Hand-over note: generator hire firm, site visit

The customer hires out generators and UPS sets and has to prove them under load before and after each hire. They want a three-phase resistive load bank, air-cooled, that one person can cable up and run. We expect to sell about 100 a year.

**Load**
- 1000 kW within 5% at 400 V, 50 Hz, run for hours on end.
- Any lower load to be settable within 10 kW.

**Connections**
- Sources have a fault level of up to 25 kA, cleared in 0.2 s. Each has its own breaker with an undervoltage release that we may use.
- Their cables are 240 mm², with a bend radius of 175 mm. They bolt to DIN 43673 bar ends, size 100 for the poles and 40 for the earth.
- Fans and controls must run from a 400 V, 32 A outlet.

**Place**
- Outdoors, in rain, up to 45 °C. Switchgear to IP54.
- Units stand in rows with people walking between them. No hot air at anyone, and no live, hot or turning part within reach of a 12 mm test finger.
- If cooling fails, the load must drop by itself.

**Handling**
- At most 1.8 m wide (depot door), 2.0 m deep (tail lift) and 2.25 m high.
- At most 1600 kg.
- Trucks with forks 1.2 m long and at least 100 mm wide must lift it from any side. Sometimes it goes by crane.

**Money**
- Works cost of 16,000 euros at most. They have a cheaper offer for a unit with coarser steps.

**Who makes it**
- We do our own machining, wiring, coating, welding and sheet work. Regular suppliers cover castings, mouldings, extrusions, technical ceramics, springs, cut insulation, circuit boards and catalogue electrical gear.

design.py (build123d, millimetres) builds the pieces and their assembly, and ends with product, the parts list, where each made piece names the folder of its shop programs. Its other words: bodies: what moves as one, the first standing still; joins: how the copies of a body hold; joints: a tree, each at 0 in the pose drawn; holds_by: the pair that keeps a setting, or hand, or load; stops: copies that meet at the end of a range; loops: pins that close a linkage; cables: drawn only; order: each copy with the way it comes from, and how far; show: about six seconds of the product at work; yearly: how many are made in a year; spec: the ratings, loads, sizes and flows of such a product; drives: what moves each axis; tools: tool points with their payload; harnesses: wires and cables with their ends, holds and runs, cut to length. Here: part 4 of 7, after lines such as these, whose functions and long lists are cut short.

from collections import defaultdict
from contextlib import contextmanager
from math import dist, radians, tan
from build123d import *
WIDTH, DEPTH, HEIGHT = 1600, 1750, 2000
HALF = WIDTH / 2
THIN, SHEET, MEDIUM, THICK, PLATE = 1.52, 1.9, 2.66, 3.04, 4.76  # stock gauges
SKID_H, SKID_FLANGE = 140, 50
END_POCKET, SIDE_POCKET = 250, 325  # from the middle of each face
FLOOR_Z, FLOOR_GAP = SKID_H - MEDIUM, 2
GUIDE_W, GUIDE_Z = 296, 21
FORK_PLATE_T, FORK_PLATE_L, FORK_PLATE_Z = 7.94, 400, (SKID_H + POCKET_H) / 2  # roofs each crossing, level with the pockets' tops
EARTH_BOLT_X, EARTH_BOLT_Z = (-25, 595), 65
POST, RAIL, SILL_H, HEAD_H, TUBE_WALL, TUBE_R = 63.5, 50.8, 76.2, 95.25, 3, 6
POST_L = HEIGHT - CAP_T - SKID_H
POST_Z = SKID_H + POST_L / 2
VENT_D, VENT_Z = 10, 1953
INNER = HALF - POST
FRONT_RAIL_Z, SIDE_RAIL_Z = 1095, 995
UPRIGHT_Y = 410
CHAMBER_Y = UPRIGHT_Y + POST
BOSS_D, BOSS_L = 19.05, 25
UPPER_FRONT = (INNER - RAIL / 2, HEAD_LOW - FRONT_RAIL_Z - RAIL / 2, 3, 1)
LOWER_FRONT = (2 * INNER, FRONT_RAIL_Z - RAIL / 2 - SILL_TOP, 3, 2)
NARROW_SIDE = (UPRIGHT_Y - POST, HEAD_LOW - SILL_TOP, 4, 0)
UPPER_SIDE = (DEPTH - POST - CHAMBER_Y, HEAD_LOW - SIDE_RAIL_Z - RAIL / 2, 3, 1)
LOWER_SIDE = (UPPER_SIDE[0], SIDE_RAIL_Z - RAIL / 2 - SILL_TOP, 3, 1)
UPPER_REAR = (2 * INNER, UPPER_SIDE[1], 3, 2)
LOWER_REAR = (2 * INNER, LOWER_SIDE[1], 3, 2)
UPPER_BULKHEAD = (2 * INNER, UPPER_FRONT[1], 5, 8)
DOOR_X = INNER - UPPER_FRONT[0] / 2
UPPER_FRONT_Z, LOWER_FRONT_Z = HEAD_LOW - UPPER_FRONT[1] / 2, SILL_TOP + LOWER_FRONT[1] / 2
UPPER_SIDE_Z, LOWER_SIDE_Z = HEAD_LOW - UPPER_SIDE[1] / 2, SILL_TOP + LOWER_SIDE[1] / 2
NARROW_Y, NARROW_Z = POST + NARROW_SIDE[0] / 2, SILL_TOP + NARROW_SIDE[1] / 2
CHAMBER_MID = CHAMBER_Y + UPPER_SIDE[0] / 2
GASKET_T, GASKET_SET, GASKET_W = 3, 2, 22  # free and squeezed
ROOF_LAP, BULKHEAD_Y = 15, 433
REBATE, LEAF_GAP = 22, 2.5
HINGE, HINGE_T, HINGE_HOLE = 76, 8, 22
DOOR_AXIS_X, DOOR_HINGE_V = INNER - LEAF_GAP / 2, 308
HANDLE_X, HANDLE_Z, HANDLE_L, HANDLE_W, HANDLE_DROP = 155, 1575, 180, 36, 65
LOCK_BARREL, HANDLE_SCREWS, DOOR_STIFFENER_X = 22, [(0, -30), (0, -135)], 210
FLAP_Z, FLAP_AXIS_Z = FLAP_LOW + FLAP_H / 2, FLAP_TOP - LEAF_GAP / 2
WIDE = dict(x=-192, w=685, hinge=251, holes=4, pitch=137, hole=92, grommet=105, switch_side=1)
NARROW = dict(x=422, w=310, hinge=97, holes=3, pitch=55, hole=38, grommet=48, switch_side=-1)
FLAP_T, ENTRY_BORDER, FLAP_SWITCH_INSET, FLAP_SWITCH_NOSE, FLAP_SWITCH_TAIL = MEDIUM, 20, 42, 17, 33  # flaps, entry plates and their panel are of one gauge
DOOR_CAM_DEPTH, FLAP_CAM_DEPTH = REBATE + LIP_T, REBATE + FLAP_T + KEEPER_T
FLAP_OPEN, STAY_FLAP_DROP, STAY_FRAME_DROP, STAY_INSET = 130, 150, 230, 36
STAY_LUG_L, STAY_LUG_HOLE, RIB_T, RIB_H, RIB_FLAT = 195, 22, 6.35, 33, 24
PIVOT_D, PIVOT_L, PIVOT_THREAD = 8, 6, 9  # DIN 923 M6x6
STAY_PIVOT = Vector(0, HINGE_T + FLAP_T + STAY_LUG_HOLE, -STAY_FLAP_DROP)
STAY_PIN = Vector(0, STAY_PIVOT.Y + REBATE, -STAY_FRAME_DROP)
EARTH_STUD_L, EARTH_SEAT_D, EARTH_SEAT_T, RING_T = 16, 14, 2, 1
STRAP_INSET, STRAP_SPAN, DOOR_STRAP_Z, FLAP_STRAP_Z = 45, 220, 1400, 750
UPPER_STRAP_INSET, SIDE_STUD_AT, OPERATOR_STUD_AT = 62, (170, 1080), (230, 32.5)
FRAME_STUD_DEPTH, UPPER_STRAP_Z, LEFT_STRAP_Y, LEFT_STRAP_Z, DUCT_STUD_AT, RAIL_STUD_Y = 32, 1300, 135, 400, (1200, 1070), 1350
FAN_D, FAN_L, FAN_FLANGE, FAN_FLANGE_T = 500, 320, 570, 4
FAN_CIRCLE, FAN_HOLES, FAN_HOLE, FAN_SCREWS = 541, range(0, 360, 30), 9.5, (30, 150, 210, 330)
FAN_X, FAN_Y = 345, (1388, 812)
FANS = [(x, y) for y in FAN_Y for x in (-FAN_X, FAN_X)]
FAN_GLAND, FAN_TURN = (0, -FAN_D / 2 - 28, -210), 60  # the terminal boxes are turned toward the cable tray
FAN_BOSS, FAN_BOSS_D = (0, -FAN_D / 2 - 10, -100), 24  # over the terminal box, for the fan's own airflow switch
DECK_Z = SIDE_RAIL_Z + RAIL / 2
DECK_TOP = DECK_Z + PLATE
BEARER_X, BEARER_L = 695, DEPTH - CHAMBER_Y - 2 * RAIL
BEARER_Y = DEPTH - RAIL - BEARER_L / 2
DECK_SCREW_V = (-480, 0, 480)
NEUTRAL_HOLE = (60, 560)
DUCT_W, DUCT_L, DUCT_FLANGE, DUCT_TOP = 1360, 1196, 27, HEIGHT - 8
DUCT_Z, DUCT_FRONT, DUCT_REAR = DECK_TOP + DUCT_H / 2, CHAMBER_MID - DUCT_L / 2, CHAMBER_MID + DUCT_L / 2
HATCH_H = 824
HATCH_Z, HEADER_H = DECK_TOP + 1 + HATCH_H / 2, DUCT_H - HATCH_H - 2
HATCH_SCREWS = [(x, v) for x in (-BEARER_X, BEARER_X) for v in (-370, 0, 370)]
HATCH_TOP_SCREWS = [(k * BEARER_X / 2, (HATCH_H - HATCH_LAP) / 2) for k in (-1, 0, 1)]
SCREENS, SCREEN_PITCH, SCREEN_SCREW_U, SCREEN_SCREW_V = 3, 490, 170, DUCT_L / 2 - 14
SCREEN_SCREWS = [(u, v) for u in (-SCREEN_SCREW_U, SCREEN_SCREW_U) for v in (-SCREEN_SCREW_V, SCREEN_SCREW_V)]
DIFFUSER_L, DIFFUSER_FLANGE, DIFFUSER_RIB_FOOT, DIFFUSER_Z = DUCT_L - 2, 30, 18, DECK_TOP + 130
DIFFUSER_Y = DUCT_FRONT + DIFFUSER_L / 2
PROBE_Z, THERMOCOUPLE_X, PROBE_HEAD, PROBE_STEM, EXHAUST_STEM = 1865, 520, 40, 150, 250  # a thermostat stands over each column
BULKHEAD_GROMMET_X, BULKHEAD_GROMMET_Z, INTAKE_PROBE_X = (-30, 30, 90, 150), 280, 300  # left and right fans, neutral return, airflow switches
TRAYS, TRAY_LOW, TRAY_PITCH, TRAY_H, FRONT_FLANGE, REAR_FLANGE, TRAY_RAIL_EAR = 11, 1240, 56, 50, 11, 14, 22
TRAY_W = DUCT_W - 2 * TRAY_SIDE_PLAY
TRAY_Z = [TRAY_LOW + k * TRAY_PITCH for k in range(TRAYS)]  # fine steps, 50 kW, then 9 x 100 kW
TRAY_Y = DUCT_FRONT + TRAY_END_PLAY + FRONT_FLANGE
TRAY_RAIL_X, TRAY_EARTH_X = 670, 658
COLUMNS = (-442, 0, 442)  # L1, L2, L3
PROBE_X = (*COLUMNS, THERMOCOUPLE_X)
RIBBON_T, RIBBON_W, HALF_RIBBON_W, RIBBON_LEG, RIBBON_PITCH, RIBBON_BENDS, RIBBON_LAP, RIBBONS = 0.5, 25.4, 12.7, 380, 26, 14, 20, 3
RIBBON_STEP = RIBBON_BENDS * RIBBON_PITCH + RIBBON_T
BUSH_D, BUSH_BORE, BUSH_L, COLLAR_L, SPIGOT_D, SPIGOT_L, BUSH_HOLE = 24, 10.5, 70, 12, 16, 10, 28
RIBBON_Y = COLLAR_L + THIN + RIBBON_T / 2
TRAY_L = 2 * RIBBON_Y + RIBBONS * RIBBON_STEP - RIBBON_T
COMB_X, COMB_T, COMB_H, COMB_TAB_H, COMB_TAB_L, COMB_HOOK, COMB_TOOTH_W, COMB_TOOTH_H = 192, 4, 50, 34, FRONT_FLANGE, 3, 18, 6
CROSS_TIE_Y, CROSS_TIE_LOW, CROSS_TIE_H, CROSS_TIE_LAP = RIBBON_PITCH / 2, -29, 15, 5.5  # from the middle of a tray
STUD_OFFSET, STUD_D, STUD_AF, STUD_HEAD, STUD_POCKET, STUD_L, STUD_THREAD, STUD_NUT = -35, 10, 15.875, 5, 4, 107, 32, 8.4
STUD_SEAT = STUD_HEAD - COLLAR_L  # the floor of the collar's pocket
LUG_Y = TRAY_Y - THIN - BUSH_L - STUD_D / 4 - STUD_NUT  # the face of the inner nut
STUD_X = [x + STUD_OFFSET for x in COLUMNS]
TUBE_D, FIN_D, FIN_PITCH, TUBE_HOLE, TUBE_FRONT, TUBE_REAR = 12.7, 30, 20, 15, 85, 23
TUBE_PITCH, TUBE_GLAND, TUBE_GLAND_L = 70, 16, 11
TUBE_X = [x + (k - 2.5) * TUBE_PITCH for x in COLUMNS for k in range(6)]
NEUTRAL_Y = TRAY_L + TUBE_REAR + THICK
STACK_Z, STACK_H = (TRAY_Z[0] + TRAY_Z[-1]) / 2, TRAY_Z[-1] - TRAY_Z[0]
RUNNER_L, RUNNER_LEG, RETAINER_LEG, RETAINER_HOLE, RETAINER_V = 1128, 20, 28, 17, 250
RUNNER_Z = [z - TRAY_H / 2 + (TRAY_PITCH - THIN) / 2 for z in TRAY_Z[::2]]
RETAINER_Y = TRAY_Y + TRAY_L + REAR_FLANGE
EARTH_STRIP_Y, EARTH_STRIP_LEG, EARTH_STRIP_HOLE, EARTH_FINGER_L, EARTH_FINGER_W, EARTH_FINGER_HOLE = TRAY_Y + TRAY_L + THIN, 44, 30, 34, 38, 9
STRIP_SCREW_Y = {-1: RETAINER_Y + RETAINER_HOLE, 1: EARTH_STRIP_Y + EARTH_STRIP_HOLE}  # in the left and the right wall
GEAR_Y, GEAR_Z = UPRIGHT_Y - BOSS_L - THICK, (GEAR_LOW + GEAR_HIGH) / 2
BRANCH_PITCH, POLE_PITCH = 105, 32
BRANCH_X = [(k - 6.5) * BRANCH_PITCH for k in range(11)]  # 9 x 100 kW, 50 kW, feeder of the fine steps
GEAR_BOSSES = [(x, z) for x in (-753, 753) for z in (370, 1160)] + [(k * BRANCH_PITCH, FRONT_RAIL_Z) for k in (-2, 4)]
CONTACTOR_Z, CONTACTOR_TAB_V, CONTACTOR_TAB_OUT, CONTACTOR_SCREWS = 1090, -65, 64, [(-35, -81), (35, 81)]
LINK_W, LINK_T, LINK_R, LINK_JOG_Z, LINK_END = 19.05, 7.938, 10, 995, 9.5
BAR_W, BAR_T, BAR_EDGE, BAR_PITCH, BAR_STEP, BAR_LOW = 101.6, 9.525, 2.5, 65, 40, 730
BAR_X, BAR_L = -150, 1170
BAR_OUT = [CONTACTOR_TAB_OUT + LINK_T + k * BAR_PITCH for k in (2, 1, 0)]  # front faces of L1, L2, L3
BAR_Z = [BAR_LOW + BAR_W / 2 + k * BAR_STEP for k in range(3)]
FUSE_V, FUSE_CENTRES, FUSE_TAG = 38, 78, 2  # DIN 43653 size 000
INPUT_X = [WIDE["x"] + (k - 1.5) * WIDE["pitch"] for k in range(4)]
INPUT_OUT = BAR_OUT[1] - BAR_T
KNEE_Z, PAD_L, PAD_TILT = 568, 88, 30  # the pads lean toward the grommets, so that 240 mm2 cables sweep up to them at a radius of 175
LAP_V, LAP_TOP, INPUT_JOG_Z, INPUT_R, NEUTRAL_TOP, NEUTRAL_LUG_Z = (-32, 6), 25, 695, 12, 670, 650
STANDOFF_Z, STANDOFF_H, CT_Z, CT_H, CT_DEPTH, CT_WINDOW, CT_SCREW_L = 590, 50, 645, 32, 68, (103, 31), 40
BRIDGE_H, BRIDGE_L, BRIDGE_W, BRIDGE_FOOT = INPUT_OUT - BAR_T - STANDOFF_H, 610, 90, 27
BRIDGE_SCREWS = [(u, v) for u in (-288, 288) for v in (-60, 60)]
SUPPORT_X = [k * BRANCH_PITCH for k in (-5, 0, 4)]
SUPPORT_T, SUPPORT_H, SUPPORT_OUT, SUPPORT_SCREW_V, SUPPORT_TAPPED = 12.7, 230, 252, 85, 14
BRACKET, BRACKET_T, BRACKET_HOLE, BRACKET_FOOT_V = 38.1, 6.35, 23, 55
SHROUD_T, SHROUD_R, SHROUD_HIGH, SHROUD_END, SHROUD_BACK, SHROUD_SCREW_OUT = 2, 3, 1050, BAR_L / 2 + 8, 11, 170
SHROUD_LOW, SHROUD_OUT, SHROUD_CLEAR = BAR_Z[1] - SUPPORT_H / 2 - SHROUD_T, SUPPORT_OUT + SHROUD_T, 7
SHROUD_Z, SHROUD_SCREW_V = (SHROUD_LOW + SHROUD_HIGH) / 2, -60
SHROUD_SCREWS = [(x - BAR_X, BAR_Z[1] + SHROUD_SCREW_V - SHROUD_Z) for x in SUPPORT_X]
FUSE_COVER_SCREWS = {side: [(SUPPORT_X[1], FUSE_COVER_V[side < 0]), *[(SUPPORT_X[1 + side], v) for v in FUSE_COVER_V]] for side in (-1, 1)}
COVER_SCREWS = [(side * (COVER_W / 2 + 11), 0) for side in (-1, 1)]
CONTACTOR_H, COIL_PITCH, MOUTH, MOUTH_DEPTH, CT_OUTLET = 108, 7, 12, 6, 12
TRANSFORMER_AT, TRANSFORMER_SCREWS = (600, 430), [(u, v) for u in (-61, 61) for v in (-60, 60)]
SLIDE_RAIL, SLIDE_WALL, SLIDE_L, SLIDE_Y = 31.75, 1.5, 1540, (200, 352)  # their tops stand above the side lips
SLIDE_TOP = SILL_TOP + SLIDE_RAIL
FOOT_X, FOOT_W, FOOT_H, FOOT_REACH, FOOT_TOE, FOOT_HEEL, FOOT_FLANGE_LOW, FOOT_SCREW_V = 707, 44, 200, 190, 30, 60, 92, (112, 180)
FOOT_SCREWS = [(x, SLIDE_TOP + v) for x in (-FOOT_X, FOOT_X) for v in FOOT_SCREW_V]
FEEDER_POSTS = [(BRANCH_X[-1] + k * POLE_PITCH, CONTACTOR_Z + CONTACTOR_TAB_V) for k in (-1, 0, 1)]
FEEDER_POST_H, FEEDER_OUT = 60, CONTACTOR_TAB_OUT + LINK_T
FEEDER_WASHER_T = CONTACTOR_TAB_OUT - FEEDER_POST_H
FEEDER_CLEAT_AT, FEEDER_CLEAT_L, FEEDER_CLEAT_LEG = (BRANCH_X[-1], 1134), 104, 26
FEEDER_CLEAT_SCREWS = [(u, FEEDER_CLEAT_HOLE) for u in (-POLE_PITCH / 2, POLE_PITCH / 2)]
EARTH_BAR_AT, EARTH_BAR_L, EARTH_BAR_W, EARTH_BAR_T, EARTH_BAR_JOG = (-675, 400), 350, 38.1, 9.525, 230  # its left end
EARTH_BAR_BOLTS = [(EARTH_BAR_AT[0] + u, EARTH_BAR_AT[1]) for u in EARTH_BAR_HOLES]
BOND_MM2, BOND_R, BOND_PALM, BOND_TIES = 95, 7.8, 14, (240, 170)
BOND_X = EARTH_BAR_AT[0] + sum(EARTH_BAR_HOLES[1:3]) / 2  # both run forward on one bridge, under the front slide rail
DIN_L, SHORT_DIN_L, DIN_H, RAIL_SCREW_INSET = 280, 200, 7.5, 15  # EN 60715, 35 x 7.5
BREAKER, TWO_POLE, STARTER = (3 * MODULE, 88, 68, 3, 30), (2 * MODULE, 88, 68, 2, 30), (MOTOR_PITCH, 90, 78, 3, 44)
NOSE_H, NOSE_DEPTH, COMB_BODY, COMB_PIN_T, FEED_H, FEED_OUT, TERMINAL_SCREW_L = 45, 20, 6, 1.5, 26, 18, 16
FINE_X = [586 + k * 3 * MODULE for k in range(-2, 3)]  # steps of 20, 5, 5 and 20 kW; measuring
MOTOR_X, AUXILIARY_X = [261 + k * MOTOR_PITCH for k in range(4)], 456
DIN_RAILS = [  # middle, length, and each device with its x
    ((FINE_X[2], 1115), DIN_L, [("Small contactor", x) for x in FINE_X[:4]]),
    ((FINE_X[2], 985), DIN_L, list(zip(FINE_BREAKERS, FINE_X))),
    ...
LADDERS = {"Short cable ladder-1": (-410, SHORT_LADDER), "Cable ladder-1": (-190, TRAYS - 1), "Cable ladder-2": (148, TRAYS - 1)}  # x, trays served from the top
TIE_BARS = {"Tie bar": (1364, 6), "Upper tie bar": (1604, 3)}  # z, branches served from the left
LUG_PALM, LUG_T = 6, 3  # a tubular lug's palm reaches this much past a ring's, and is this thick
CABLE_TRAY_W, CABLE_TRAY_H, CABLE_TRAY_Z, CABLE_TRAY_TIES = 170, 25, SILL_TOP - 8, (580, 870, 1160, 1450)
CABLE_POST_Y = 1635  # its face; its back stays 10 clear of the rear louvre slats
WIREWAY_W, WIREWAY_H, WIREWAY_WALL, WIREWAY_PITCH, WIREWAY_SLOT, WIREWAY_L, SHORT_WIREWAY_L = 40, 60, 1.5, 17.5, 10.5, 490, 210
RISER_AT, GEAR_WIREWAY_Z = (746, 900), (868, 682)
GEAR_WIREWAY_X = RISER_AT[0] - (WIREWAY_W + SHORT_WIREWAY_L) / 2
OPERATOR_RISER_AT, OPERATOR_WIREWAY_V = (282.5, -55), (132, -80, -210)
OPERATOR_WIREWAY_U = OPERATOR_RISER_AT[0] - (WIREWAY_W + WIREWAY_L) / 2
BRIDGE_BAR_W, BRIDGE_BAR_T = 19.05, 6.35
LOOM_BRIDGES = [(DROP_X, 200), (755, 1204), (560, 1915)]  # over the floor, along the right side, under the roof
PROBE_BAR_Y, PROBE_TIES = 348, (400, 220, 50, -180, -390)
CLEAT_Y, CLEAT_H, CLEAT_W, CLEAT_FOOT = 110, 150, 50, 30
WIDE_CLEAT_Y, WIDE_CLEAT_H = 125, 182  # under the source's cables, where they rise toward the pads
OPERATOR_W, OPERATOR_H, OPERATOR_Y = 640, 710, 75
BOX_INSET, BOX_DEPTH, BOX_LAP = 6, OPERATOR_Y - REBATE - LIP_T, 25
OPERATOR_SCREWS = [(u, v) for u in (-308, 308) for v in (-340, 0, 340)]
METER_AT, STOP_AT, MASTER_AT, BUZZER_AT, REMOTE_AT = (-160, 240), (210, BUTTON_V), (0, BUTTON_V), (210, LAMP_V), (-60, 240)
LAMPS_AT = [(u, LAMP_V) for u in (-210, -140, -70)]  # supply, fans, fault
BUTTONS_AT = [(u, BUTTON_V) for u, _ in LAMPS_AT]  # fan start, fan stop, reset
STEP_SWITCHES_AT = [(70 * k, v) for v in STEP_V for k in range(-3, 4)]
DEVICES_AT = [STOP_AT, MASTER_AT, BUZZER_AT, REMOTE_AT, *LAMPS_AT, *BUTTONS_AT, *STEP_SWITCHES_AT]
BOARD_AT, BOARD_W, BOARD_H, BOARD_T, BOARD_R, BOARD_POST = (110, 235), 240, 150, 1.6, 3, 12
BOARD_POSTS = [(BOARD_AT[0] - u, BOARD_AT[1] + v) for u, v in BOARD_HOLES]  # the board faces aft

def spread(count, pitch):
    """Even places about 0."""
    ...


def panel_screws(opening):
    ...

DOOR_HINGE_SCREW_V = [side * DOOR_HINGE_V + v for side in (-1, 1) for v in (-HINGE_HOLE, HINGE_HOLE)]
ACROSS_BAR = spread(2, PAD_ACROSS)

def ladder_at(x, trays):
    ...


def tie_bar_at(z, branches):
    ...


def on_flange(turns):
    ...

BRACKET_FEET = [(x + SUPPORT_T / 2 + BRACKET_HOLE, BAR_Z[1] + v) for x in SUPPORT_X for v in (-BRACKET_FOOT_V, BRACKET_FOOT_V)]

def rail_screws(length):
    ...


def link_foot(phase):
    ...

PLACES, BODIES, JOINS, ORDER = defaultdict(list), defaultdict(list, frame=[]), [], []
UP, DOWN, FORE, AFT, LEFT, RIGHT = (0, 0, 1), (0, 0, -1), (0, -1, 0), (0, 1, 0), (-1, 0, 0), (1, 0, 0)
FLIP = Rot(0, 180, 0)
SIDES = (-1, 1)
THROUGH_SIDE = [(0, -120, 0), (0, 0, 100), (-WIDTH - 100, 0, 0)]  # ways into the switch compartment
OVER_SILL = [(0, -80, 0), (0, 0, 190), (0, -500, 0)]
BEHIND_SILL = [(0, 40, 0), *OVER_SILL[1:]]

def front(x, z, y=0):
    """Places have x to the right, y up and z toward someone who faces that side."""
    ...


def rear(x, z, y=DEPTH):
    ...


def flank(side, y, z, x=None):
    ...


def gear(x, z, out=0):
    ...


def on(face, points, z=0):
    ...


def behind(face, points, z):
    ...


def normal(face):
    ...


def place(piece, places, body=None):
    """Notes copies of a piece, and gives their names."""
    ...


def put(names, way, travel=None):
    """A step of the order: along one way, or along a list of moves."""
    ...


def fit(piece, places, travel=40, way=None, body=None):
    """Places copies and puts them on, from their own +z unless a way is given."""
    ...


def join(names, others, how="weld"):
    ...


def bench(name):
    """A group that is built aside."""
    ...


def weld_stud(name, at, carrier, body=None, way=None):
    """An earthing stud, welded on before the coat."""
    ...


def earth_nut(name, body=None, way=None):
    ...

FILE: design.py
def build_frame():
    """MIG welded in a jig and powder coated as one; gives the lips of each opening that takes a gasket."""
    middle, post_x = DEPTH / 2, INNER + POST / 2
    ends = fit("End channel", [front(0, SKID_H / 2, SKID_FLANGE), rear(0, SKID_H / 2, DEPTH - SKID_FLANGE)], 200, UP)
    join(fit("Weld nut", [rear(x, EARTH_BOLT_Z, SKID_FLANGE) for x in EARTH_BOLT_X], way=[(0, 20, 0), (0, 0, 200)]), ends[:1])
    flanks = join(fit("Side channel", [flank(s, middle, SKID_H / 2, s * (HALF - SKID_FLANGE)) for s in SIDES], 200, UP), ends)
    guides = join(fit("Long fork guide", [Pos(s * END_POCKET, middle, GUIDE_Z) * Rot(0, 0, 90) for s in SIDES], 200), ends)
    join(fit("Middle fork guide", [Pos(0, middle + s * SIDE_POCKET, GUIDE_Z) for s in SIDES], 200), guides)
    for k, s in enumerate(SIDES):
        x = s * (HALF - SKID_FLANGE + END_POCKET + GUIDE_W / 2) / 2
        join(fit("Outer fork guide", [Pos(x, middle + v * SIDE_POCKET, GUIDE_Z) for v in SIDES], 200), [guides[k], flanks[k]])
        join(fit("Fork plate", [Pos(s * END_POCKET, middle + v * SIDE_POCKET, FORK_PLATE_Z) for v in SIDES], 200), [guides[k]])
    floor = join(fit("Floor", Pos(0, middle, FLOOR_Z)), guides)

    fore = fit("Corner post", Pos(-post_x, POST / 2, POST_Z) * Rot(0, 0, 180))
    with bench("hinge post") as group:
        fore = fore + fit("Hinge post", Pos(post_x, POST / 2, POST_Z))
        join(fit("Hinge pad", front(DOOR_AXIS_X + HINGE_HOLE, UPPER_FRONT_Z, TUBE_WALL), POST_L / 2, UP), fore[1:])  # plug welded
    put(group, UP, 40)
    aft = fit("Corner post", [Pos(s * post_x, DEPTH - POST / 2, POST_Z) for s in SIDES])  # the corner posts vent into the side heads
    join(fore, ends[:1])
    join(aft, ends[1:])
    tops = [Pos(s * post_x, y, HEIGHT) for y in (POST / 2, DEPTH - POST / 2) for s in SIDES]
    for k, (name, top) in enumerate(zip(fore + aft, tops), 1):
        with bench(f"post top {k}") as group:
            cap = join(fit("Post cap", top), fit("Lifting socket", top, way=DOWN))
        put(group, UP, 80)
        join(cap, [name])

    def across(piece, y, z, between, way):
        return join(fit(piece, flank(1 if y < POST else -1, y, z, 0), 150, way), between)

    sill_z, head_z, partition_y = SKID_H + SILL_H / 2, HEIGHT - HEAD_H / 2, UPRIGHT_Y + POST / 2
    sills, heads, uprights, rails = {}, {}, [], {}
    for k, s in enumerate(SIDES):
        out, posts, along = (s, 0, 0), [fore[k], aft[k]], rear if s > 0 else front
        sills[s] = join(fit("Side sill", along(s * post_x, sill_z, middle), 150, out), posts + [flanks[k]] + floor)
        heads[s] = join(fit("Side head", along(s * post_x, head_z, middle), 150, out), posts)
        uprights += join(fit("Upright", Pos(s * post_x, partition_y, NARROW_Z) * Rot(0, 0, 90), 150, out), sills[s] + heads[s])
        rails[s] = join(fit("Side rail", along(s * (HALF - RAIL / 2), SIDE_RAIL_Z, CHAMBER_MID), 150, out), [uprights[k], aft[k]])
    for key, y, posts, way, skid in (("front", POST / 2, fore, FORE, ends[:1]), ("rear", DEPTH - POST / 2, aft, AFT, ends[1:])):
        sills[key] = across("Cross sill", y, sill_z, posts + skid + floor, way)
        heads[key] = across("Cross head", y, head_z, posts, way)
    sills["partition"] = across("Cross sill", partition_y, sill_z, sills[-1] + sills[1] + floor, [(0, 0, HEIGHT)])
    cable_tray = join(fit("Cable tray", Pos(0, CHAMBER_MID, CABLE_TRAY_Z), HEIGHT), sills["partition"] + sills["rear"])
    rails["partition"] = across("Cross rail", UPRIGHT_Y + RAIL / 2, FRONT_RAIL_Z, uprights, [(0, -600, 0)])
    with bench("lower bulkhead") as group:
        wall = join(fit("Lower bulkhead", LOWER_BULKHEAD_FACE), uprights + sills["partition"] + rails["partition"])
        join(fit("Probe nut", rear(INTAKE_PROBE_X, BULKHEAD_GROMMET_Z, BULKHEAD_Y + SHEET)), wall)
    put(group, FORE, 600)
    heads["partition"] = across("Cross head", partition_y, head_z, heads[-1] + heads[1], UP)
    rails["front"] = across("Cross rail", RAIL / 2, FRONT_RAIL_Z, fore, FORE)
    rails["rear"] = across("Cross rail", DEPTH - RAIL / 2, SIDE_RAIL_Z, aft, AFT)
    mullion = join(fit("Mullion", Pos(0, RAIL / 2, UPPER_FRONT_Z) * Rot(0, 0, 90), 150, FORE), rails["front"] + heads["front"])
    deck_rail = across("Deck rail", CHAMBER_Y + RAIL / 2, SIDE_RAIL_Z, rails[-1] + rails[1], [(0, 0, 100), (WIDTH, 0, 0)])
    bearers = [fit("Deck bearer" if x else "Middle deck bearer", rear(x, SIDE_RAIL_Z, BEARER_Y), way=[(0, 0, 100), (0, DEPTH, 0)])[0] for x in (-BEARER_X, 0, BEARER_X)]
    join(bearers, deck_rail + rails["rear"])
    heel = Pos(RAIL / 2, CABLE_POST_Y, CABLE_TRAY_Z)
    join(fit("Cable post", heel, HEIGHT), cable_tray + bearers[1:2])
    feet = [Pos(0, y + Vector(FAN_GLAND).rotate(Axis.Z, FAN_TURN).Y, CABLE_TRAY_Z) for y in FAN_Y]
    join(fit("Fan cable post", feet, way=[(-100, 0, 0), (0, 0, HEIGHT)]), cable_tray + bearers[1:2])
    with bench("deck") as group:
        deck = join(fit("Fan deck", Pos(0, CHAMBER_MID, DECK_Z)), bearers + deck_rail)
        join(fit("Weld nut M8", [at for x, y in FANS for at in on(Pos(x, y, DECK_TOP), on_flange(FAN_SCREWS))]), deck)
    put(group, UP, 1100)
    carriers = 2 * uprights[:1] + 2 * uprights[1:] + 2 * rails["partition"]
    for name, carrier in zip(fit("Boss", [front(x, z, UPRIGHT_Y) for x, z in GEAR_BOSSES], way=THROUGH_SIDE), carriers):
        join([name], [carrier])
    join(fit("Earth boss", SILL_BOSS, way=BEHIND_SILL), sills["front"])

    def line(face, opening, depth, upright, level, left, right, low, high, first=None):
        """Welds four lips into an opening, between the members named as seen from outside: all along where they take a gasket, else in stitches."""
        u, v, names = opening[0] / 2, opening[1] / 2, []
        for edges, members in ((((first or upright, -u, 0, -90), (upright, u, 0, 90)), left + right), (((level, 0, -v, 0), (level, 0, v, 180)), low + high)):
            pair = [place(piece, face * Pos(a, b, -depth) * Rot(0, 0, turn))[0] for piece, a, b, turn in edges]
            for name, carrier in zip(put(pair, normal(face), 80), members):
                names += join([name], [carrier])
        return names

    sealed, lips = SHEET + GASKET_SET, {}
    lips["upper"] = line(UPPER_FACE, UPPER_FRONT, sealed, "Upper front lip", "Half cross lip", fore[:1], mullion, rails["front"], heads["front"])
    lips["door"] = line(DOOR_FACE, UPPER_FRONT, REBATE, "Upper front lip", "Half cross lip", mullion, fore[1:], rails["front"], heads["front"], "Lock lip")
    lips["lower"] = line(LOWER_FACE, LOWER_FRONT, FLAP_T + GASKET_SET, "Lower front lip", "Cross lip", fore[:1], fore[1:], sills["front"], rails["front"])
    with bench("operator box") as group:
        box = join(fit("Operator box", DOOR_FACE * Pos(0, 0, -OPERATOR_Y)), lips["door"])
        join(fit("Clinch nut M4", on(DOOR_FACE, OPERATOR_SCREWS, SHEET - OPERATOR_Y), 60), box, "press")
        weld_stud("door frame", flank(-1, OPERATOR_Y - BOX_DEPTH / 2, DOOR_STRAP_Z + STRAP_SPAN, INNER - BOX_INSET - SHEET), box)
    put(group, [(0, 150, 0), (900, 0, 0)])
    spans = sills["front"] + sills["partition"], [fore[1], uprights[1]], heads["front"] + heads["partition"]
    for (x, z), between, way in zip(LOOM_BRIDGES, spans, ([(0, 0, 100), (WIDTH, 0, 0)], [(100, 0, 0)], [(0, 0, 150)])):
        bridge = join(fit("Loom bridge", Pos(x, NARROW_Y, z), way=way), between)
    join(fit("Probe loom bar", Pos(0, PROBE_BAR_Y, LOOM_BRIDGES[2][1] + BRIDGE_BAR_T) * Rot(0, 0, 90), 150), bridge + heads[-1] + heads[1])
    join(fit("Loom bridge", Pos(BOND_X, NARROW_Y, sill_z - BOND_R - BRIDGE_BAR_T / 2), way=THROUGH_SIDE[1:]), spans[0])
    join(fit("Slide rail", [flank(1, y, SLIDE_TOP - SLIDE_RAIL / 2, 0) for y in SLIDE_Y], way=THROUGH_SIDE[1:]), sills[-1] + sills[1])
    lips["upper bulkhead"] = line(UPPER_BULKHEAD_FACE, UPPER_BULKHEAD, sealed, "Bulkhead upright lip", "Bulkhead cross lip", uprights[:1], uprights[1:], rails["partition"], heads["partition"])
    for k, s in enumerate(SIDES):
        narrow, wide = [[fore[k]], [uprights[k]]][::s], [[uprights[k]], [aft[k]]][::s]
        lips[s] = line(flank(s, NARROW_Y, NARROW_Z), NARROW_SIDE, sealed, "Tall lip", "Short lip", *narrow, sills[s], heads[s])
        line(flank(s, CHAMBER_MID, UPPER_SIDE_Z), UPPER_SIDE, SHEET, "Upper side lip", "Long side lip", *wide, rails[s], heads[s])
        line(flank(s, CHAMBER_MID, LOWER_SIDE_Z), LOWER_SIDE, SHEET, "Lower side lip", "Long side lip", *wide, sills[s], rails[s])
    line(rear(0, UPPER_SIDE_Z), UPPER_REAR, SHEET, "Upper side lip", "Cross lip", aft[1:], aft[:1], rails["rear"], heads["rear"])
    line(rear(0, LOWER_SIDE_Z), LOWER_REAR, SHEET, "Lower side lip", "Cross lip", aft[1:], aft[:1], sills["rear"], rails["rear"])
    join(fit("Roof panel", Pos(0, NARROW_Y, HEIGHT)), heads[-1] + heads[1] + heads["front"] + heads["partition"])

    for piece, entry, y in (("Wide cleat rail", WIDE, WIDE_CLEAT_Y), ("Narrow cleat rail", NARROW, CLEAT_Y)):
        join(fit(piece, Pos(entry["x"], y, SKID_H), way=[(0, 0, 150), (0, -300, 0)]), floor)
    studs = {"mullion": (flank(-1, FRAME_STUD_DEPTH, UPPER_STRAP_Z + STRAP_SPAN, -RAIL / 2), mullion),
             "left post": (rear(FRAME_STUD_DEPTH - HALF, LEFT_STRAP_Z + STRAP_SPAN, POST), fore[:1]),
             "side rail": (Pos(HALF - FRAME_STUD_DEPTH, RAIL_STUD_Y, DECK_Z), rails[1])}
    for name, (at, carrier) in studs.items():
        weld_stud(name, at, carrier)

    join(fit("Vent plug", front(post_x, VENT_Z)), fore[1:], "snap")
    web, bolts = front(0, 0, SKID_FLANGE - PLATE), [(x, EARTH_BOLT_Z) for x in EARTH_BOLT_X]
    fit("Earth washer", on(web, bolts), 80)
    fit("Earth bolt", on(web, bolts, 2.5), 80)
    earth_nut("door frame", way=[(-60, 0, 0), (0, -120, 0)])
    for name in studs:
        earth_nut(name)
    return lips


def clinched(piece, at, way, *rows):
    """A sheet of the duct, with its rows of nuts pressed in before it is welded."""
    with bench(piece.lower()) as group:
        sheet = fit(piece, at)
        for row in rows:
            join(fit("Clinch nut", row, 10), sheet, "press")
    put(group, way, 60)
    return sheet


def screen_nuts(side):
    return [at for x in spread(SCREENS, SCREEN_PITCH) for at in behind(Pos(x, CHAMBER_MID, DUCT_TOP), [(u, v) for u, v in SCREEN_SCREWS if side * v > 0], -THIN)]


def hatch_nuts(points):
    return on(front(0, HATCH_Z, DUCT_REAR), points, THIN)


def build_air_path():
    deck = Pos(0, CHAMBER_MID, DECK_TOP)
    fit("Deck grommet", on(deck, [NEUTRAL_HOLE]))
    with bench("duct") as duct:  # spot welded
        end, walls = clinched("Front duct wall", front(0, DUCT_Z, DUCT_FRONT), FORE, screen_nuts(-1)), []
        for s, piece in zip(SIDES, ("Left duct wall", "Right duct wall")):
            strip_nuts = [flank(s, STRIP_SCREW_Y[s], STACK_Z + v * RETAINER_V, s * (DUCT_W / 2 + THIN)) for v in SIDES]
            flange_nuts = hatch_nuts([(x, v) for x, v in HATCH_SCREWS if s * x > 0])
            wall = join(clinched(piece, flank(s, CHAMBER_MID, DUCT_Z, s * DUCT_W / 2), (s, 0, 0), strip_nuts, flange_nuts), end)
            join(fit("Tray runner", [flank(s, DUCT_FRONT + 4 + RUNNER_L / 2, z, s * DUCT_W / 2) for z in RUNNER_Z], 1250, AFT), wall)
            walls += wall
        with bench("diffuser") as group:
            level = Pos(0, DIFFUSER_Y, DIFFUSER_Z)
            plate = join(fit("Diffuser", level), end + walls)
            join(fit("Diffuser rib", on(level, [((s * COLUMNS[2] - DIFFUSER_RIB_FOOT) / 2, 0) for s in SIDES], -THIN), way=DOWN), plate)
        put(group, DOWN, 200)
        join(fit("Probe shield", [rear(x, PROBE_Z, DUCT_FRONT) for x in PROBE_X], DUCT_L), end)
        with bench("header") as group:
            header = join(clinched("Duct header", rear(0, DUCT_TOP - HEADER_H / 2, DUCT_REAR), AFT, screen_nuts(1)), walls)
            join(clinched("Hatch landing", rear(0, HATCH_Z + HATCH_H / 2, DUCT_REAR), FORE, hatch_nuts(HATCH_TOP_SCREWS)), header)
        put(group, AFT, 80)
        weld_stud("duct", flank(1, *DUCT_STUD_AT, DUCT_W / 2 + THIN), walls[1:])
        earth_nut("duct")
        fit("Diffuser grommet", on(Pos(0, CHAMBER_MID, DIFFUSER_Z), [NEUTRAL_HOLE]), way=[(0, 0, 30), (0, 100, 0)])
    put(duct, UP, 1100)
    for s in SIDES:
        fit("Lock screw M6 short", on(deck, [(s * BEARER_X, v) for v in DECK_SCREW_V], THIN), way=[(0, 0, 60), (s * 200, 0, 0)])
    for k, (x, y) in enumerate(FANS, 1):
        seat = Pos(x, y, DECK_Z) * Rot(0, 0, -FAN_TURN if x > 0 else FAN_TURN)
        fan = place("Fan case", seat) + place("Fan impeller", seat, f"impeller {k}")
        put(fan, [(0, 0, -100), (0, min(0, CHAMBER_MID - y) - 5, 0), (HALF if x > 0 else -HALF, 0, 0)])
        for at in behind(Pos(x, y, DECK_Z), on_flange(FAN_SCREWS), -FAN_FLANGE_T):  # each goes up past the inlet flange
            fit("Fan screw", at, way=[(0, 0, -80), tuple((at.position - (x, y, at.position.Z)) / 5), (0, 0, -FAN_L), (HALF if x > 0 else -HALF, 0, 0)])
    for seat in PLACES["Fan case"]:
        boss = seat * Pos(*FAN_BOSS) * Rot(90, 0, 0)
        fit("Airflow switch", boss, way=[tuple(Plane(boss).z_dir * (PROBE_STEM + 42)), (0, 0, -420), (WIDTH if seat.position.X > 0 else -WIDTH, 0, 0)])


def seal(piece, face, depth, lips, way=None):
    join(fit(piece, face * Pos(0, 0, -depth), 60, way), lips, "glue")


def build_bulkheads(lips):
    for piece, x in zip(("Bulkhead grommet", "Bulkhead grommet", "Neutral grommet", "Signal grommet"), BULKHEAD_GROMMET_X):
        fit(piece, front(x, BULKHEAD_GROMMET_Z, BULKHEAD_Y), way=OVER_SILL)
    fit("Intake thermostat", front(INTAKE_PROBE_X, BULKHEAD_GROMMET_Z, BULKHEAD_Y), way=[(0, -PROBE_STEM - 10, 0), *OVER_SILL[1:]])
    upper_way = [(0, -210, 0), (0, 0, -40), (-WIDTH, 0, 0)]
    seal("Bulkhead gasket", UPPER_BULKHEAD_FACE, SHEET + GASKET_SET, lips["upper bulkhead"], upper_way)
    with bench("upper bulkhead") as group:
        sheet = fit("Upper bulkhead", UPPER_BULKHEAD_FACE)
        join(fit("Probe nut", [rear(x, PROBE_Z, BULKHEAD_Y + SHEET) for x in PROBE_X]), sheet)
        for copy, (x, trays) in LADDERS.items():  # spot welded, like the tie bars
            join(fit(copy.rpartition("-")[0], front(*ladder_at(x, trays), BULKHEAD_Y)), sheet)
        for piece, (z, branches) in TIE_BARS.items():
            join(fit(piece, front(*tie_bar_at(z, branches), BULKHEAD_Y), 80), sheet)
        join(fit("Bush seal", [rear(x, STACK_Z + TRAY_PITCH / 2, BULKHEAD_Y + SHEET) * Rot(0, 0, 90) for x in STUD_X]), sheet, "glue")
        join(fit("Tube seal", rear(0, TRAY_LOW, BULKHEAD_Y + SHEET)), sheet, "glue")
    put(group, upper_way)
    fit("Panel screw", on(UPPER_BULKHEAD_FACE, panel_screws(UPPER_BULKHEAD)), way=[(0, -120, 0), (0, 0, -60), (-WIDTH - 100, 0, 0)])
    for piece, places in (("Exhaust thermostat", COLUMNS), ("Exhaust thermocouple", [THERMOCOUPLE_X])):
        fit(piece, [front(x, PROBE_Z, BULKHEAD_Y) for x in places], way=[(0, -EXHAUST_STEM - 10, 0), (-100, 0, -60), (0, -500, 0)])


def close_tray(level, beam, rear_beam, way):
    """Spot welds the rails and the rear beam; the rails will lie on the duct's runners."""
    z, rails = TRAY_Z[level], []
    for s, piece in zip(SIDES, ("Tray rail", "Tapped tray rail")):
        rails += join(fit(piece, flank(s, TRAY_Y + TRAY_L / 2, z, s * TRAY_RAIL_X), 60), beam)
    join(fit(rear_beam, rear(0, z, TRAY_Y + TRAY_L), way=way), rails)
    for k, rail in enumerate(rails):
        join([rail], [f"Tray runner-{k * len(RUNNER_Z) + level // 2 + 1}"], "rests")


def tube_lug_y(k):
    """The outer two tubes on each side of a column are linked."""
    return TRAY_Y - TUBE_FRONT - (0 if k % 6 in (2, 3) else THICK)


def build_tube_tray():
    z = TRAY_Z[0]
    with bench("fine step tray") as tray:
        beam = fit("Front tube beam", front(0, z, TRAY_Y))
        fit("Large finned tube", [rear(x, z, TRAY_Y) for k, x in enumerate(TUBE_X) if k % 6 not in (2, 3)], 120)
        fit("Small finned tube", [rear(x, z, TRAY_Y) for k, x in enumerate(TUBE_X) if k % 6 in (2, 3)], 120)
        close_tray(0, beam, "Rear tube beam", [(0, 60, 0)])
        fit("Tube nut", [rear(x, z, TRAY_Y + TRAY_L + THIN) for x in TUBE_X], 60)
        strip = fit("Tube star strip", rear(0, z, TRAY_Y + NEUTRAL_Y - THICK))
        join(fit("Clinch nut", front(0, z, TRAY_Y + NEUTRAL_Y - THICK), way=[(0, -3, 0), (0, 0, 50)]), strip, "press")
        fit("Nut M6", [rear(x, z, TRAY_Y + NEUTRAL_Y) for x in TUBE_X])
    put(tray, AFT, 1400)
    fit("Tube link", [front(x + s * 2 * TUBE_PITCH, z, TRAY_Y - TUBE_FRONT) for x in COLUMNS for s in SIDES])
    fit("Nut M6", [front(x, z, tube_lug_y(k) - RING_T * (0 < k % 6 < 5)) for k, x in enumerate(TUBE_X)])


def build_ribbon_tray(level):
    z, kind = TRAY_Z[level], "Narrow" if level == 1 else "Wide"
    studs, beam_face = [(x, 0) for x in STUD_X], front(0, z, TRAY_Y)
    with bench(f"tray {level}") as tray:
        beam = fit("Front tray beam", beam_face)
        fit("Collar bush", on(beam_face, studs), way=AFT)
        fit("Long bush", on(beam_face, studs, THIN))
        conductors, tails = [], []
        for phase, at in enumerate(on(beam_face, studs, STUD_SEAT), 1):
            with bench(f"tray {level} terminal {phase}") as terminal:
                stud = fit("Terminal stud", at)
                conductors += join(fit("End conductor", at * Pos(0, 0, -STUD_HEAD), way=AFT), stud, "solder")
            put(terminal, AFT, 130)
        fit("Terminal nut", on(beam_face, studs, THIN + BUSH_L))
        for phase, (x, conductor) in enumerate(zip(COLUMNS, conductors), 1):
            with bench(f"tray {level} L{phase}") as cassette:
                ribbons = [fit(f"{kind} ribbon", Pos(x, TRAY_Y + RIBBON_Y + n * RIBBON_STEP, z))[0] for n in range(RIBBONS)]
                for s in SIDES:
                    fit(f"{kind} mica comb", flank(s, TRAY_Y + TRAY_L / 2, z, x + s * COMB_X), way=[(0, 0, -COMB_TOOTH_H), (s * 60, 0, 0)])
            put(cassette, [(0, 0, COMB_HOOK), (0, COMB_TAB_L + 2, 0), (0, 0, 80)])
            for a, b in zip([conductor] + ribbons, ribbons):  # spot welded laps
                join([b], [a])
            tails += ribbons[-1:]
        join(fit("Star bar", rear(0, z, TRAY_Y + TRAY_L - COLLAR_L), TRAY_W, LEFT), tails)
        fit("Mica cross tie", front(0, z, TRAY_Y + TRAY_L / 2 + CROSS_TIE_Y), 60, DOWN)
        close_tray(level, beam, "Rear tray beam", [(0, 0, -COMB_HOOK), (0, 60, 0)])
    put(tray, AFT, 1400)


def build_resistors():
    build_tube_tray()
    for level in range(1, TRAYS):
        build_ribbon_tray(level)
    fit("Terminal nut", [front(x, z, LUG_Y - LUG_T) for z in TRAY_Z[1:] for x in STUD_X], way=[(0, -50, 0), (0, 0, -8), (-WIDTH, 0, 0)])
    left, right = (Location(Plane((s * DUCT_W / 2, y, STACK_Z), AFT, (-s, 0, 0))) for s, y in zip(SIDES, (RETAINER_Y, EARTH_STRIP_Y)))
    fit("Tray retainer", left, 200, AFT)
    fit("Duct screw", on(left, [(RETAINER_HOLE, v * RETAINER_V) for v in SIDES], THIN))
    fit("Tray earth strip", right, 200, AFT)
    fit("Lock screw M6 short", on(right, [(EARTH_STRIP_HOLE, v * RETAINER_V) for v in SIDES], THIN))
    fit("Lock screw M6 short", [rear(TRAY_EARTH_X, z, EARTH_STRIP_Y + THIN) for z in TRAY_Z])
    fit("Lock screw M6", rear(0, TRAY_LOW, TRAY_Y + NEUTRAL_Y))


def close_duct():
    hatch = rear(0, HATCH_Z, DUCT_REAR)
    with bench("hatch") as group:
        sheet = fit("Duct hatch", hatch)
        join(fit("Hatch rib", hatch * Pos(0, 0, THIN)), sheet)  # spot welded
    put(group, [(0, 6, 0), (0, 0, 26), (0, 200, 0)])
    fit("Duct screw", on(hatch, HATCH_SCREWS + HATCH_TOP_SCREWS, THIN))
    for x in spread(SCREENS, SCREEN_PITCH):
        top = Pos(x, CHAMBER_MID, DUCT_TOP + THICK)
        fit("Outlet screen", top, 80)
        fit("Duct screw", on(top, SCREEN_SCREWS))


GEAR_WIREWAYS = [*[gear(GEAR_WIREWAY_X, z) for z in GEAR_WIREWAY_Z], gear(*RISER_AT) * Rot(0, 0, 90)]
OPERATOR_BACK = front(DOOR_X, UPPER_FRONT_Z, OPERATOR_Y + SHEET)
OPERATOR_WIREWAYS = [*behind(OPERATOR_BACK, [(OPERATOR_WIREWAY_U, v) for v in OPERATOR_WIREWAY_V], 0), OPERATOR_BACK * Pos(*OPERATOR_RISER_AT) * FLIP * Rot(0, 0, -90)]
WIREWAYS = {}


def fit_wireway(at, piece):
    names = fit(piece, at, 300)
    WIREWAYS[names[0]] = at
    return names


def close_wireways():
    for name, at in WIREWAYS.items():
        lid = at * Pos(0, 0, WIREWAY_H)
        way = [(0, NARROW_Y - 30 - lid.position.Y, 0), (0, 0, (UPPER_FRONT_Z if at.position.Y < NARROW_Y else GEAR_Z - 50) - lid.position.Z), (HALF, 0, 0)]
        join(fit("Short duct lid" if name.startswith("Short") else "Duct lid", lid, way=way), [name], "snap")

def build_switchgear():
    face = gear(0, 0)
    with bench("gear plate") as group:
        fit("Gear plate", gear(0, GEAR_Z))
        fit("Gear plate foot", [gear(s * FOOT_X, SLIDE_TOP) for s in SIDES], 60)
        fit("Bar screw M8 medium", on(face, FOOT_SCREWS, THICK))
        fit("Nut M8", behind(face, FOOT_SCREWS, -THICK))
        fit("Thick washer", on(face, FEEDER_POSTS))
        fit("Feeder standoff", on(face, FEEDER_POSTS, FEEDER_WASHER_T))
        fit("Bar screw M8 medium", behind(face, FEEDER_POSTS, -THICK))
        fit("Feeder cleat", gear(*FEEDER_CLEAT_AT))
        fit("Screw M5 short", on(gear(*FEEDER_CLEAT_AT), FEEDER_CLEAT_SCREWS, MEDIUM))
        fit("Support bracket", [gear(x + SUPPORT_T / 2, BAR_Z[1]) for x in SUPPORT_X])
        fit("Screw M5", on(face, BRACKET_FEET, BRACKET_T))
        fit("Bar support", [gear(x, BAR_Z[1]) for x in SUPPORT_X], 60)
        fit("Lock screw M6 long", [flank(-1, GEAR_Y - BRACKET_HOLE, BAR_Z[1] + s * SUPPORT_SCREW_V, x - SUPPORT_T / 2) for x in SUPPORT_X for s in SIDES])
        fit("Step contactor", [gear(x, CONTACTOR_Z) for x in BRANCH_X[:-1]], 300)
        fit("Screw M5", [at for x in BRANCH_X[:-1] for at in on(gear(x, CONTACTOR_Z), CONTACTOR_SCREWS, 6)], 20)
        for phase in (2, 1, 0):
            lap = [(INPUT_X[phase] + u, BAR_Z[phase] + v) for u in ACROSS_BAR for v in LAP_V]
            fit(f"Phase bar L{phase + 1}", gear(BAR_X, BAR_Z[phase], BAR_OUT[phase]), BAR_L + 100, LEFT)
            fit(f"Input bar L{phase + 1}", gear(INPUT_X[phase], KNEE_Z, INPUT_OUT), 600, DOWN)
            fit("Bar bolt M10", on(face, lap, BAR_OUT[phase]))
            fit("Bar nut M10", behind(face, lap, BAR_OUT[phase] - 2 * BAR_T), 18)
        over_knee = [(0, 0, KNEE_Z - CT_Z - CT_H / 2 - 2.5), tuple(Vector(0, 0, -400).rotate(Axis.X, -PAD_TILT))]
        fit("Current transformer", [gear(x, CT_Z, INPUT_OUT) for x in INPUT_X[:3]], way=over_knee)
        fit("Set screw", [gear(x, CT_Z, INPUT_OUT + CT_SCREW_L) for x in INPUT_X[:3]])
        posts = [(x + u, STANDOFF_Z) for x in INPUT_X for u in ACROSS_BAR]
        with bench("terminal bridge") as bridge:
            fit("Terminal bridge", gear(WIDE["x"], STANDOFF_Z))
            fit("Standoff insulator", on(face, posts, BRIDGE_H))
            fit("Bar screw M8", behind(face, posts, BRIDGE_H - MEDIUM), 80)
        put(bridge, DOWN, 400)
        fit("Screw M5 short", on(gear(WIDE["x"], STANDOFF_Z), BRIDGE_SCREWS, MEDIUM))
        fit("Input bar N", gear(INPUT_X[3], KNEE_Z, INPUT_OUT), 200)
        fit("Bar screw M8 long", on(face, posts, INPUT_OUT))
        fit("Bar screw M8", on(face, [(INPUT_X[3] + u, NEUTRAL_LUG_Z) for u in ACROSS_BAR], INPUT_OUT))
        for phase in (2, 1, 0):
            poles, low, out = [x + (phase - 1) * POLE_PITCH for x in BRANCH_X], BAR_Z[phase] + FUSE_V, BAR_OUT[phase]
            fit(f"Copper link L{phase + 1}", [gear(x, link_foot(phase), out) for x in poles], 250)
            fit("Bar screw M8 medium", [gear(x, CONTACTOR_Z + CONTACTOR_TAB_V, CONTACTOR_TAB_OUT + LINK_T) for x in poles[:-1]])
            fit("Bar screw M8 long", gear(*FEEDER_POSTS[phase], FEEDER_OUT))
            fit("Fuse 200 A", [gear(x, low, out) for x in poles[:-2]], 250)
            fit("Fuse 100 A", [gear(x, low, out) for x in poles[-2:]], 250)
            fit("Bar screw M8", [gear(x, z, out + FUSE_TAG) for x in poles for z in (low, low + FUSE_CENTRES)])
        for (x, z), length, devices in DIN_RAILS:
            rail = fit("DIN rail" if length == DIN_L else "Short DIN rail", gear(x, z))
            fit("Screw M5 short", on(gear(x, z), rail_screws(length), 1))
            for piece, u in devices:
                join(fit(piece, gear(u, z, DIN_H), 300), rail, "snap")
        for comb, unit, row, ((_, z), *_), side in (("Step comb bar", BREAKER, FINE_X, DIN_RAILS[1], -1), ("Fan comb bar", STARTER, MOTOR_X, DIN_RAILS[4], 1)):
            at = gear(sum(row) / len(row), z + side * unit[1] / 2, DIN_H + unit[4]) * Rot(0, 0, 90 - 90 * side)
            fit(comb, at, way=[(0, 0, 10 * side), (0, -300, 0)])
            pins = [(u, -MOUTH_DEPTH / 2) for u in spread(2, (len(row) - 1 / 3) * unit[0])]
            fit("Terminal screw", on(at, pins, COMB_PIN_T - MOUTH / 2 + TERMINAL_SCREW_L), 80)
        for at, piece, length in zip(GEAR_WIREWAYS, ("Short wire duct", "Short wire duct", "Gear riser duct"), (SHORT_WIREWAY_L, SHORT_WIREWAY_L, WIREWAY_L)):
            fit_wireway(at, piece)
            fit("Screw M5 short", on(at, rail_screws(length), WIREWAY_WALL), 80)
        fit("Control transformer", gear(*TRANSFORMER_AT), 300)
        fit("Screw M5 short", on(gear(*TRANSFORMER_AT), TRANSFORMER_SCREWS, 2))
        fit("Earth bar", EARTH_BAR)
        fit("Bar bolt M10", on(face, EARTH_BAR_BOLTS, EARTH_BAR_T))
        fit("Bar nut M10", behind(face, EARTH_BAR_BOLTS, -THICK))
        shroud = gear(BAR_X, SHROUD_Z, SHROUD_OUT)
        fit("Bar shroud", shroud, 300)
        fit("Screw M5", on(shroud, SHROUD_SCREWS))
        fit("Screw M5", [Pos(x, GEAR_Y - SHROUD_SCREW_OUT, SHROUD_LOW) * FLIP for x in SUPPORT_X], way=[(0, 0, -20), (0, -200, 0)])
    put(group, [(0, -28, 0), (-WIDTH - 50, 0, 0)])  # pushed from a lift table along the slide rails, then back onto the bosses
    for bosses, clear, way in ((GEAR_BOSSES[:2], 60, -200), (GEAR_BOSSES[2:4], 60, 200), (GEAR_BOSSES[4:], 200, -WIDTH)):
        fit("Cap screw M8", on(face, bosses), way=[(0, -clear, 0), (way, 0, 0)])
    fit("Bond screw", SILL_BOSS * Pos(0, 0, BOSS_L), way=BEHIND_SILL)
    cover = gear(WIDE["x"], STANDOFF_Z, BRIDGE_H)
    fit("Terminal cover", cover, 400)
    fit("Screw M5 short", on(cover, COVER_SCREWS, SHROUD_T), 400)
    over_fuses = gear(0, BAR_Z[1], SHROUD_OUT)
    for side, piece in zip(SIDES, ("Left fuse cover", "Right fuse cover")):
        fit(piece, over_fuses, way=[(0, -20, 0), (0, 0, -280), (-100 * side, 0, 0), (0, -200, 0)])
        fit("Screw M5", on(over_fuses, FUSE_COVER_SCREWS[side]), 200)


def build_door(lips):
    seal("Door gasket", DOOR_FACE, REBATE, lips["door"])
    lock = front(HANDLE_X, HANDLE_Z)
    hinges = [front(DOOR_AXIS_X, UPPER_FRONT_Z + s * DOOR_HINGE_V) * Rot(0, 0, -90) for s in SIDES]
    wing_screws, post_screws = ([(DOOR_AXIS_X + s * HINGE_HOLE - DOOR_X, v) for v in DOOR_HINGE_SCREW_V] for s in SIDES)
    with bench("door") as group:
        leaf = fit("Control door", DOOR_FACE, body="door")
        join(fit("Stiffener", front(DOOR_STIFFENER_X, UPPER_FRONT_Z, SHEET), way=AFT, body="door"), leaf)
        weld_stud("door", rear(DOOR_AXIS_X - STRAP_INSET, DOOR_STRAP_Z, SHEET), leaf, "door")
        earth_nut("door", "door")
        for at in hinges:
            put(place("Door hinge base", at) + place("Door hinge wing", at, "door"), FORE, 40)
        fit("Hinge screw", on(DOOR_FACE, wing_screws, HINGE_T), body="door")
        fit("Nut M6", behind(DOOR_FACE, wing_screws, -SHEET), body="door")
        put(place("Door lock body", lock, "door") + place("Door handle", lock, "door handle"), FORE, 60)
        fit("Screw M5 short", behind(lock, HANDLE_SCREWS, -SHEET), body="door")
    put(group, FORE, 80)
    fit("Hinge screw", on(DOOR_FACE, post_screws, HINGE_T))
    fit("Lock cam", lock * Pos(0, 0, -DOOR_CAM_DEPTH) * Rot(0, 0, -90), way=[(0, 20, 0), (100, 0, 0), (0, 150, 0), (700, 0, 0)], body="door handle")
    fit("Cam screw", lock * Pos(0, 0, -DOOR_CAM_DEPTH - PLATE) * FLIP, way=[(0, 150, 0), (800, 0, 0)], body="door handle")


def build_operator_plate():
    face = DOOR_FACE * Pos(0, 0, -OPERATOR_Y)
    stop, master = on(face, [STOP_AT, MASTER_AT])
    with bench("operator plate") as group:
        plate = fit("Operator plate", face)
        weld_stud("operator plate", behind(face, [OPERATOR_STUD_AT], -SHEET)[0], plate)
        earth_nut("operator plate")
        join(fit("Board standoff", behind(face, BOARD_POSTS, 0)), plate, "press")
        join(fit("Power meter", on(face, [METER_AT]), 90), plate, "snap")
        for piece, points in (("Step switch", STEP_SWITCHES_AT), ("Push button", BUTTONS_AT), ("Pilot lamp", LAMPS_AT), ("Buzzer", [BUZZER_AT]), ("Remote port", [REMOTE_AT])):
            fit(piece, on(face, points), 70)
        put(place("Stop button body", stop) + place("Stop mushroom", stop, "stop button"), FORE, 70)
        put(place("Master switch body", master) + place("Master knob", master, "master switch"), FORE, 70)
        fit("Device nut", behind(face, DEVICES_AT, -SHEET), 70)
        fit("Step board", behind(face, [BOARD_AT], -BOARD_POST), 70)
        fit("Board screw", behind(face, BOARD_POSTS, -BOARD_POST - BOARD_T), 70)
        for at in OPERATOR_WIREWAYS:  # self-adhesive
            join(fit_wireway(at, "Operator riser duct" if at is OPERATOR_WIREWAYS[-1] else "Wire duct"), plate, "glue")
    put(group, [(0, 80, 0), (-WIDTH, 0, 0)])
    fit("Screw M4", behind(face, OPERATOR_SCREWS, -SHEET))


def strap_x(entry):
    return entry["x"] + (entry["w"] - ENTRY_BORDER - FLAP_T) / 2


def stay_lug(entry, pivot):
    """The stay lies on the side away from the flap switch; the flap's rib lies inside it, the frame's lug outside."""
    side = -entry["switch_side"]
    foot = (entry["x"] + side * (entry["w"] / 2 - STAY_INSET), pivot.Y - HINGE_T - STAY_LUG_HOLE, FLAP_AXIS_Z + pivot.Z)
    return Location(Plane(foot, (side, 0, 0), AFT))


def build_stay(entry, name):
    pivot = stay_lug(entry, STAY_PIVOT) * Pos(-PIVOT_L, 0, STAY_LUG_HOLE) * Rot(0, 90, 0)
    eye = (pivot * Pos(0, 0, PIVOT_L / 2)).position
    fit("Flap stay", Location(Plane(eye, STAY_PIN - STAY_PIVOT, RIGHT)), 60, AFT, f"{name} stay")
    fit("Pivot screw", pivot, 25, body=f"{name} flap")
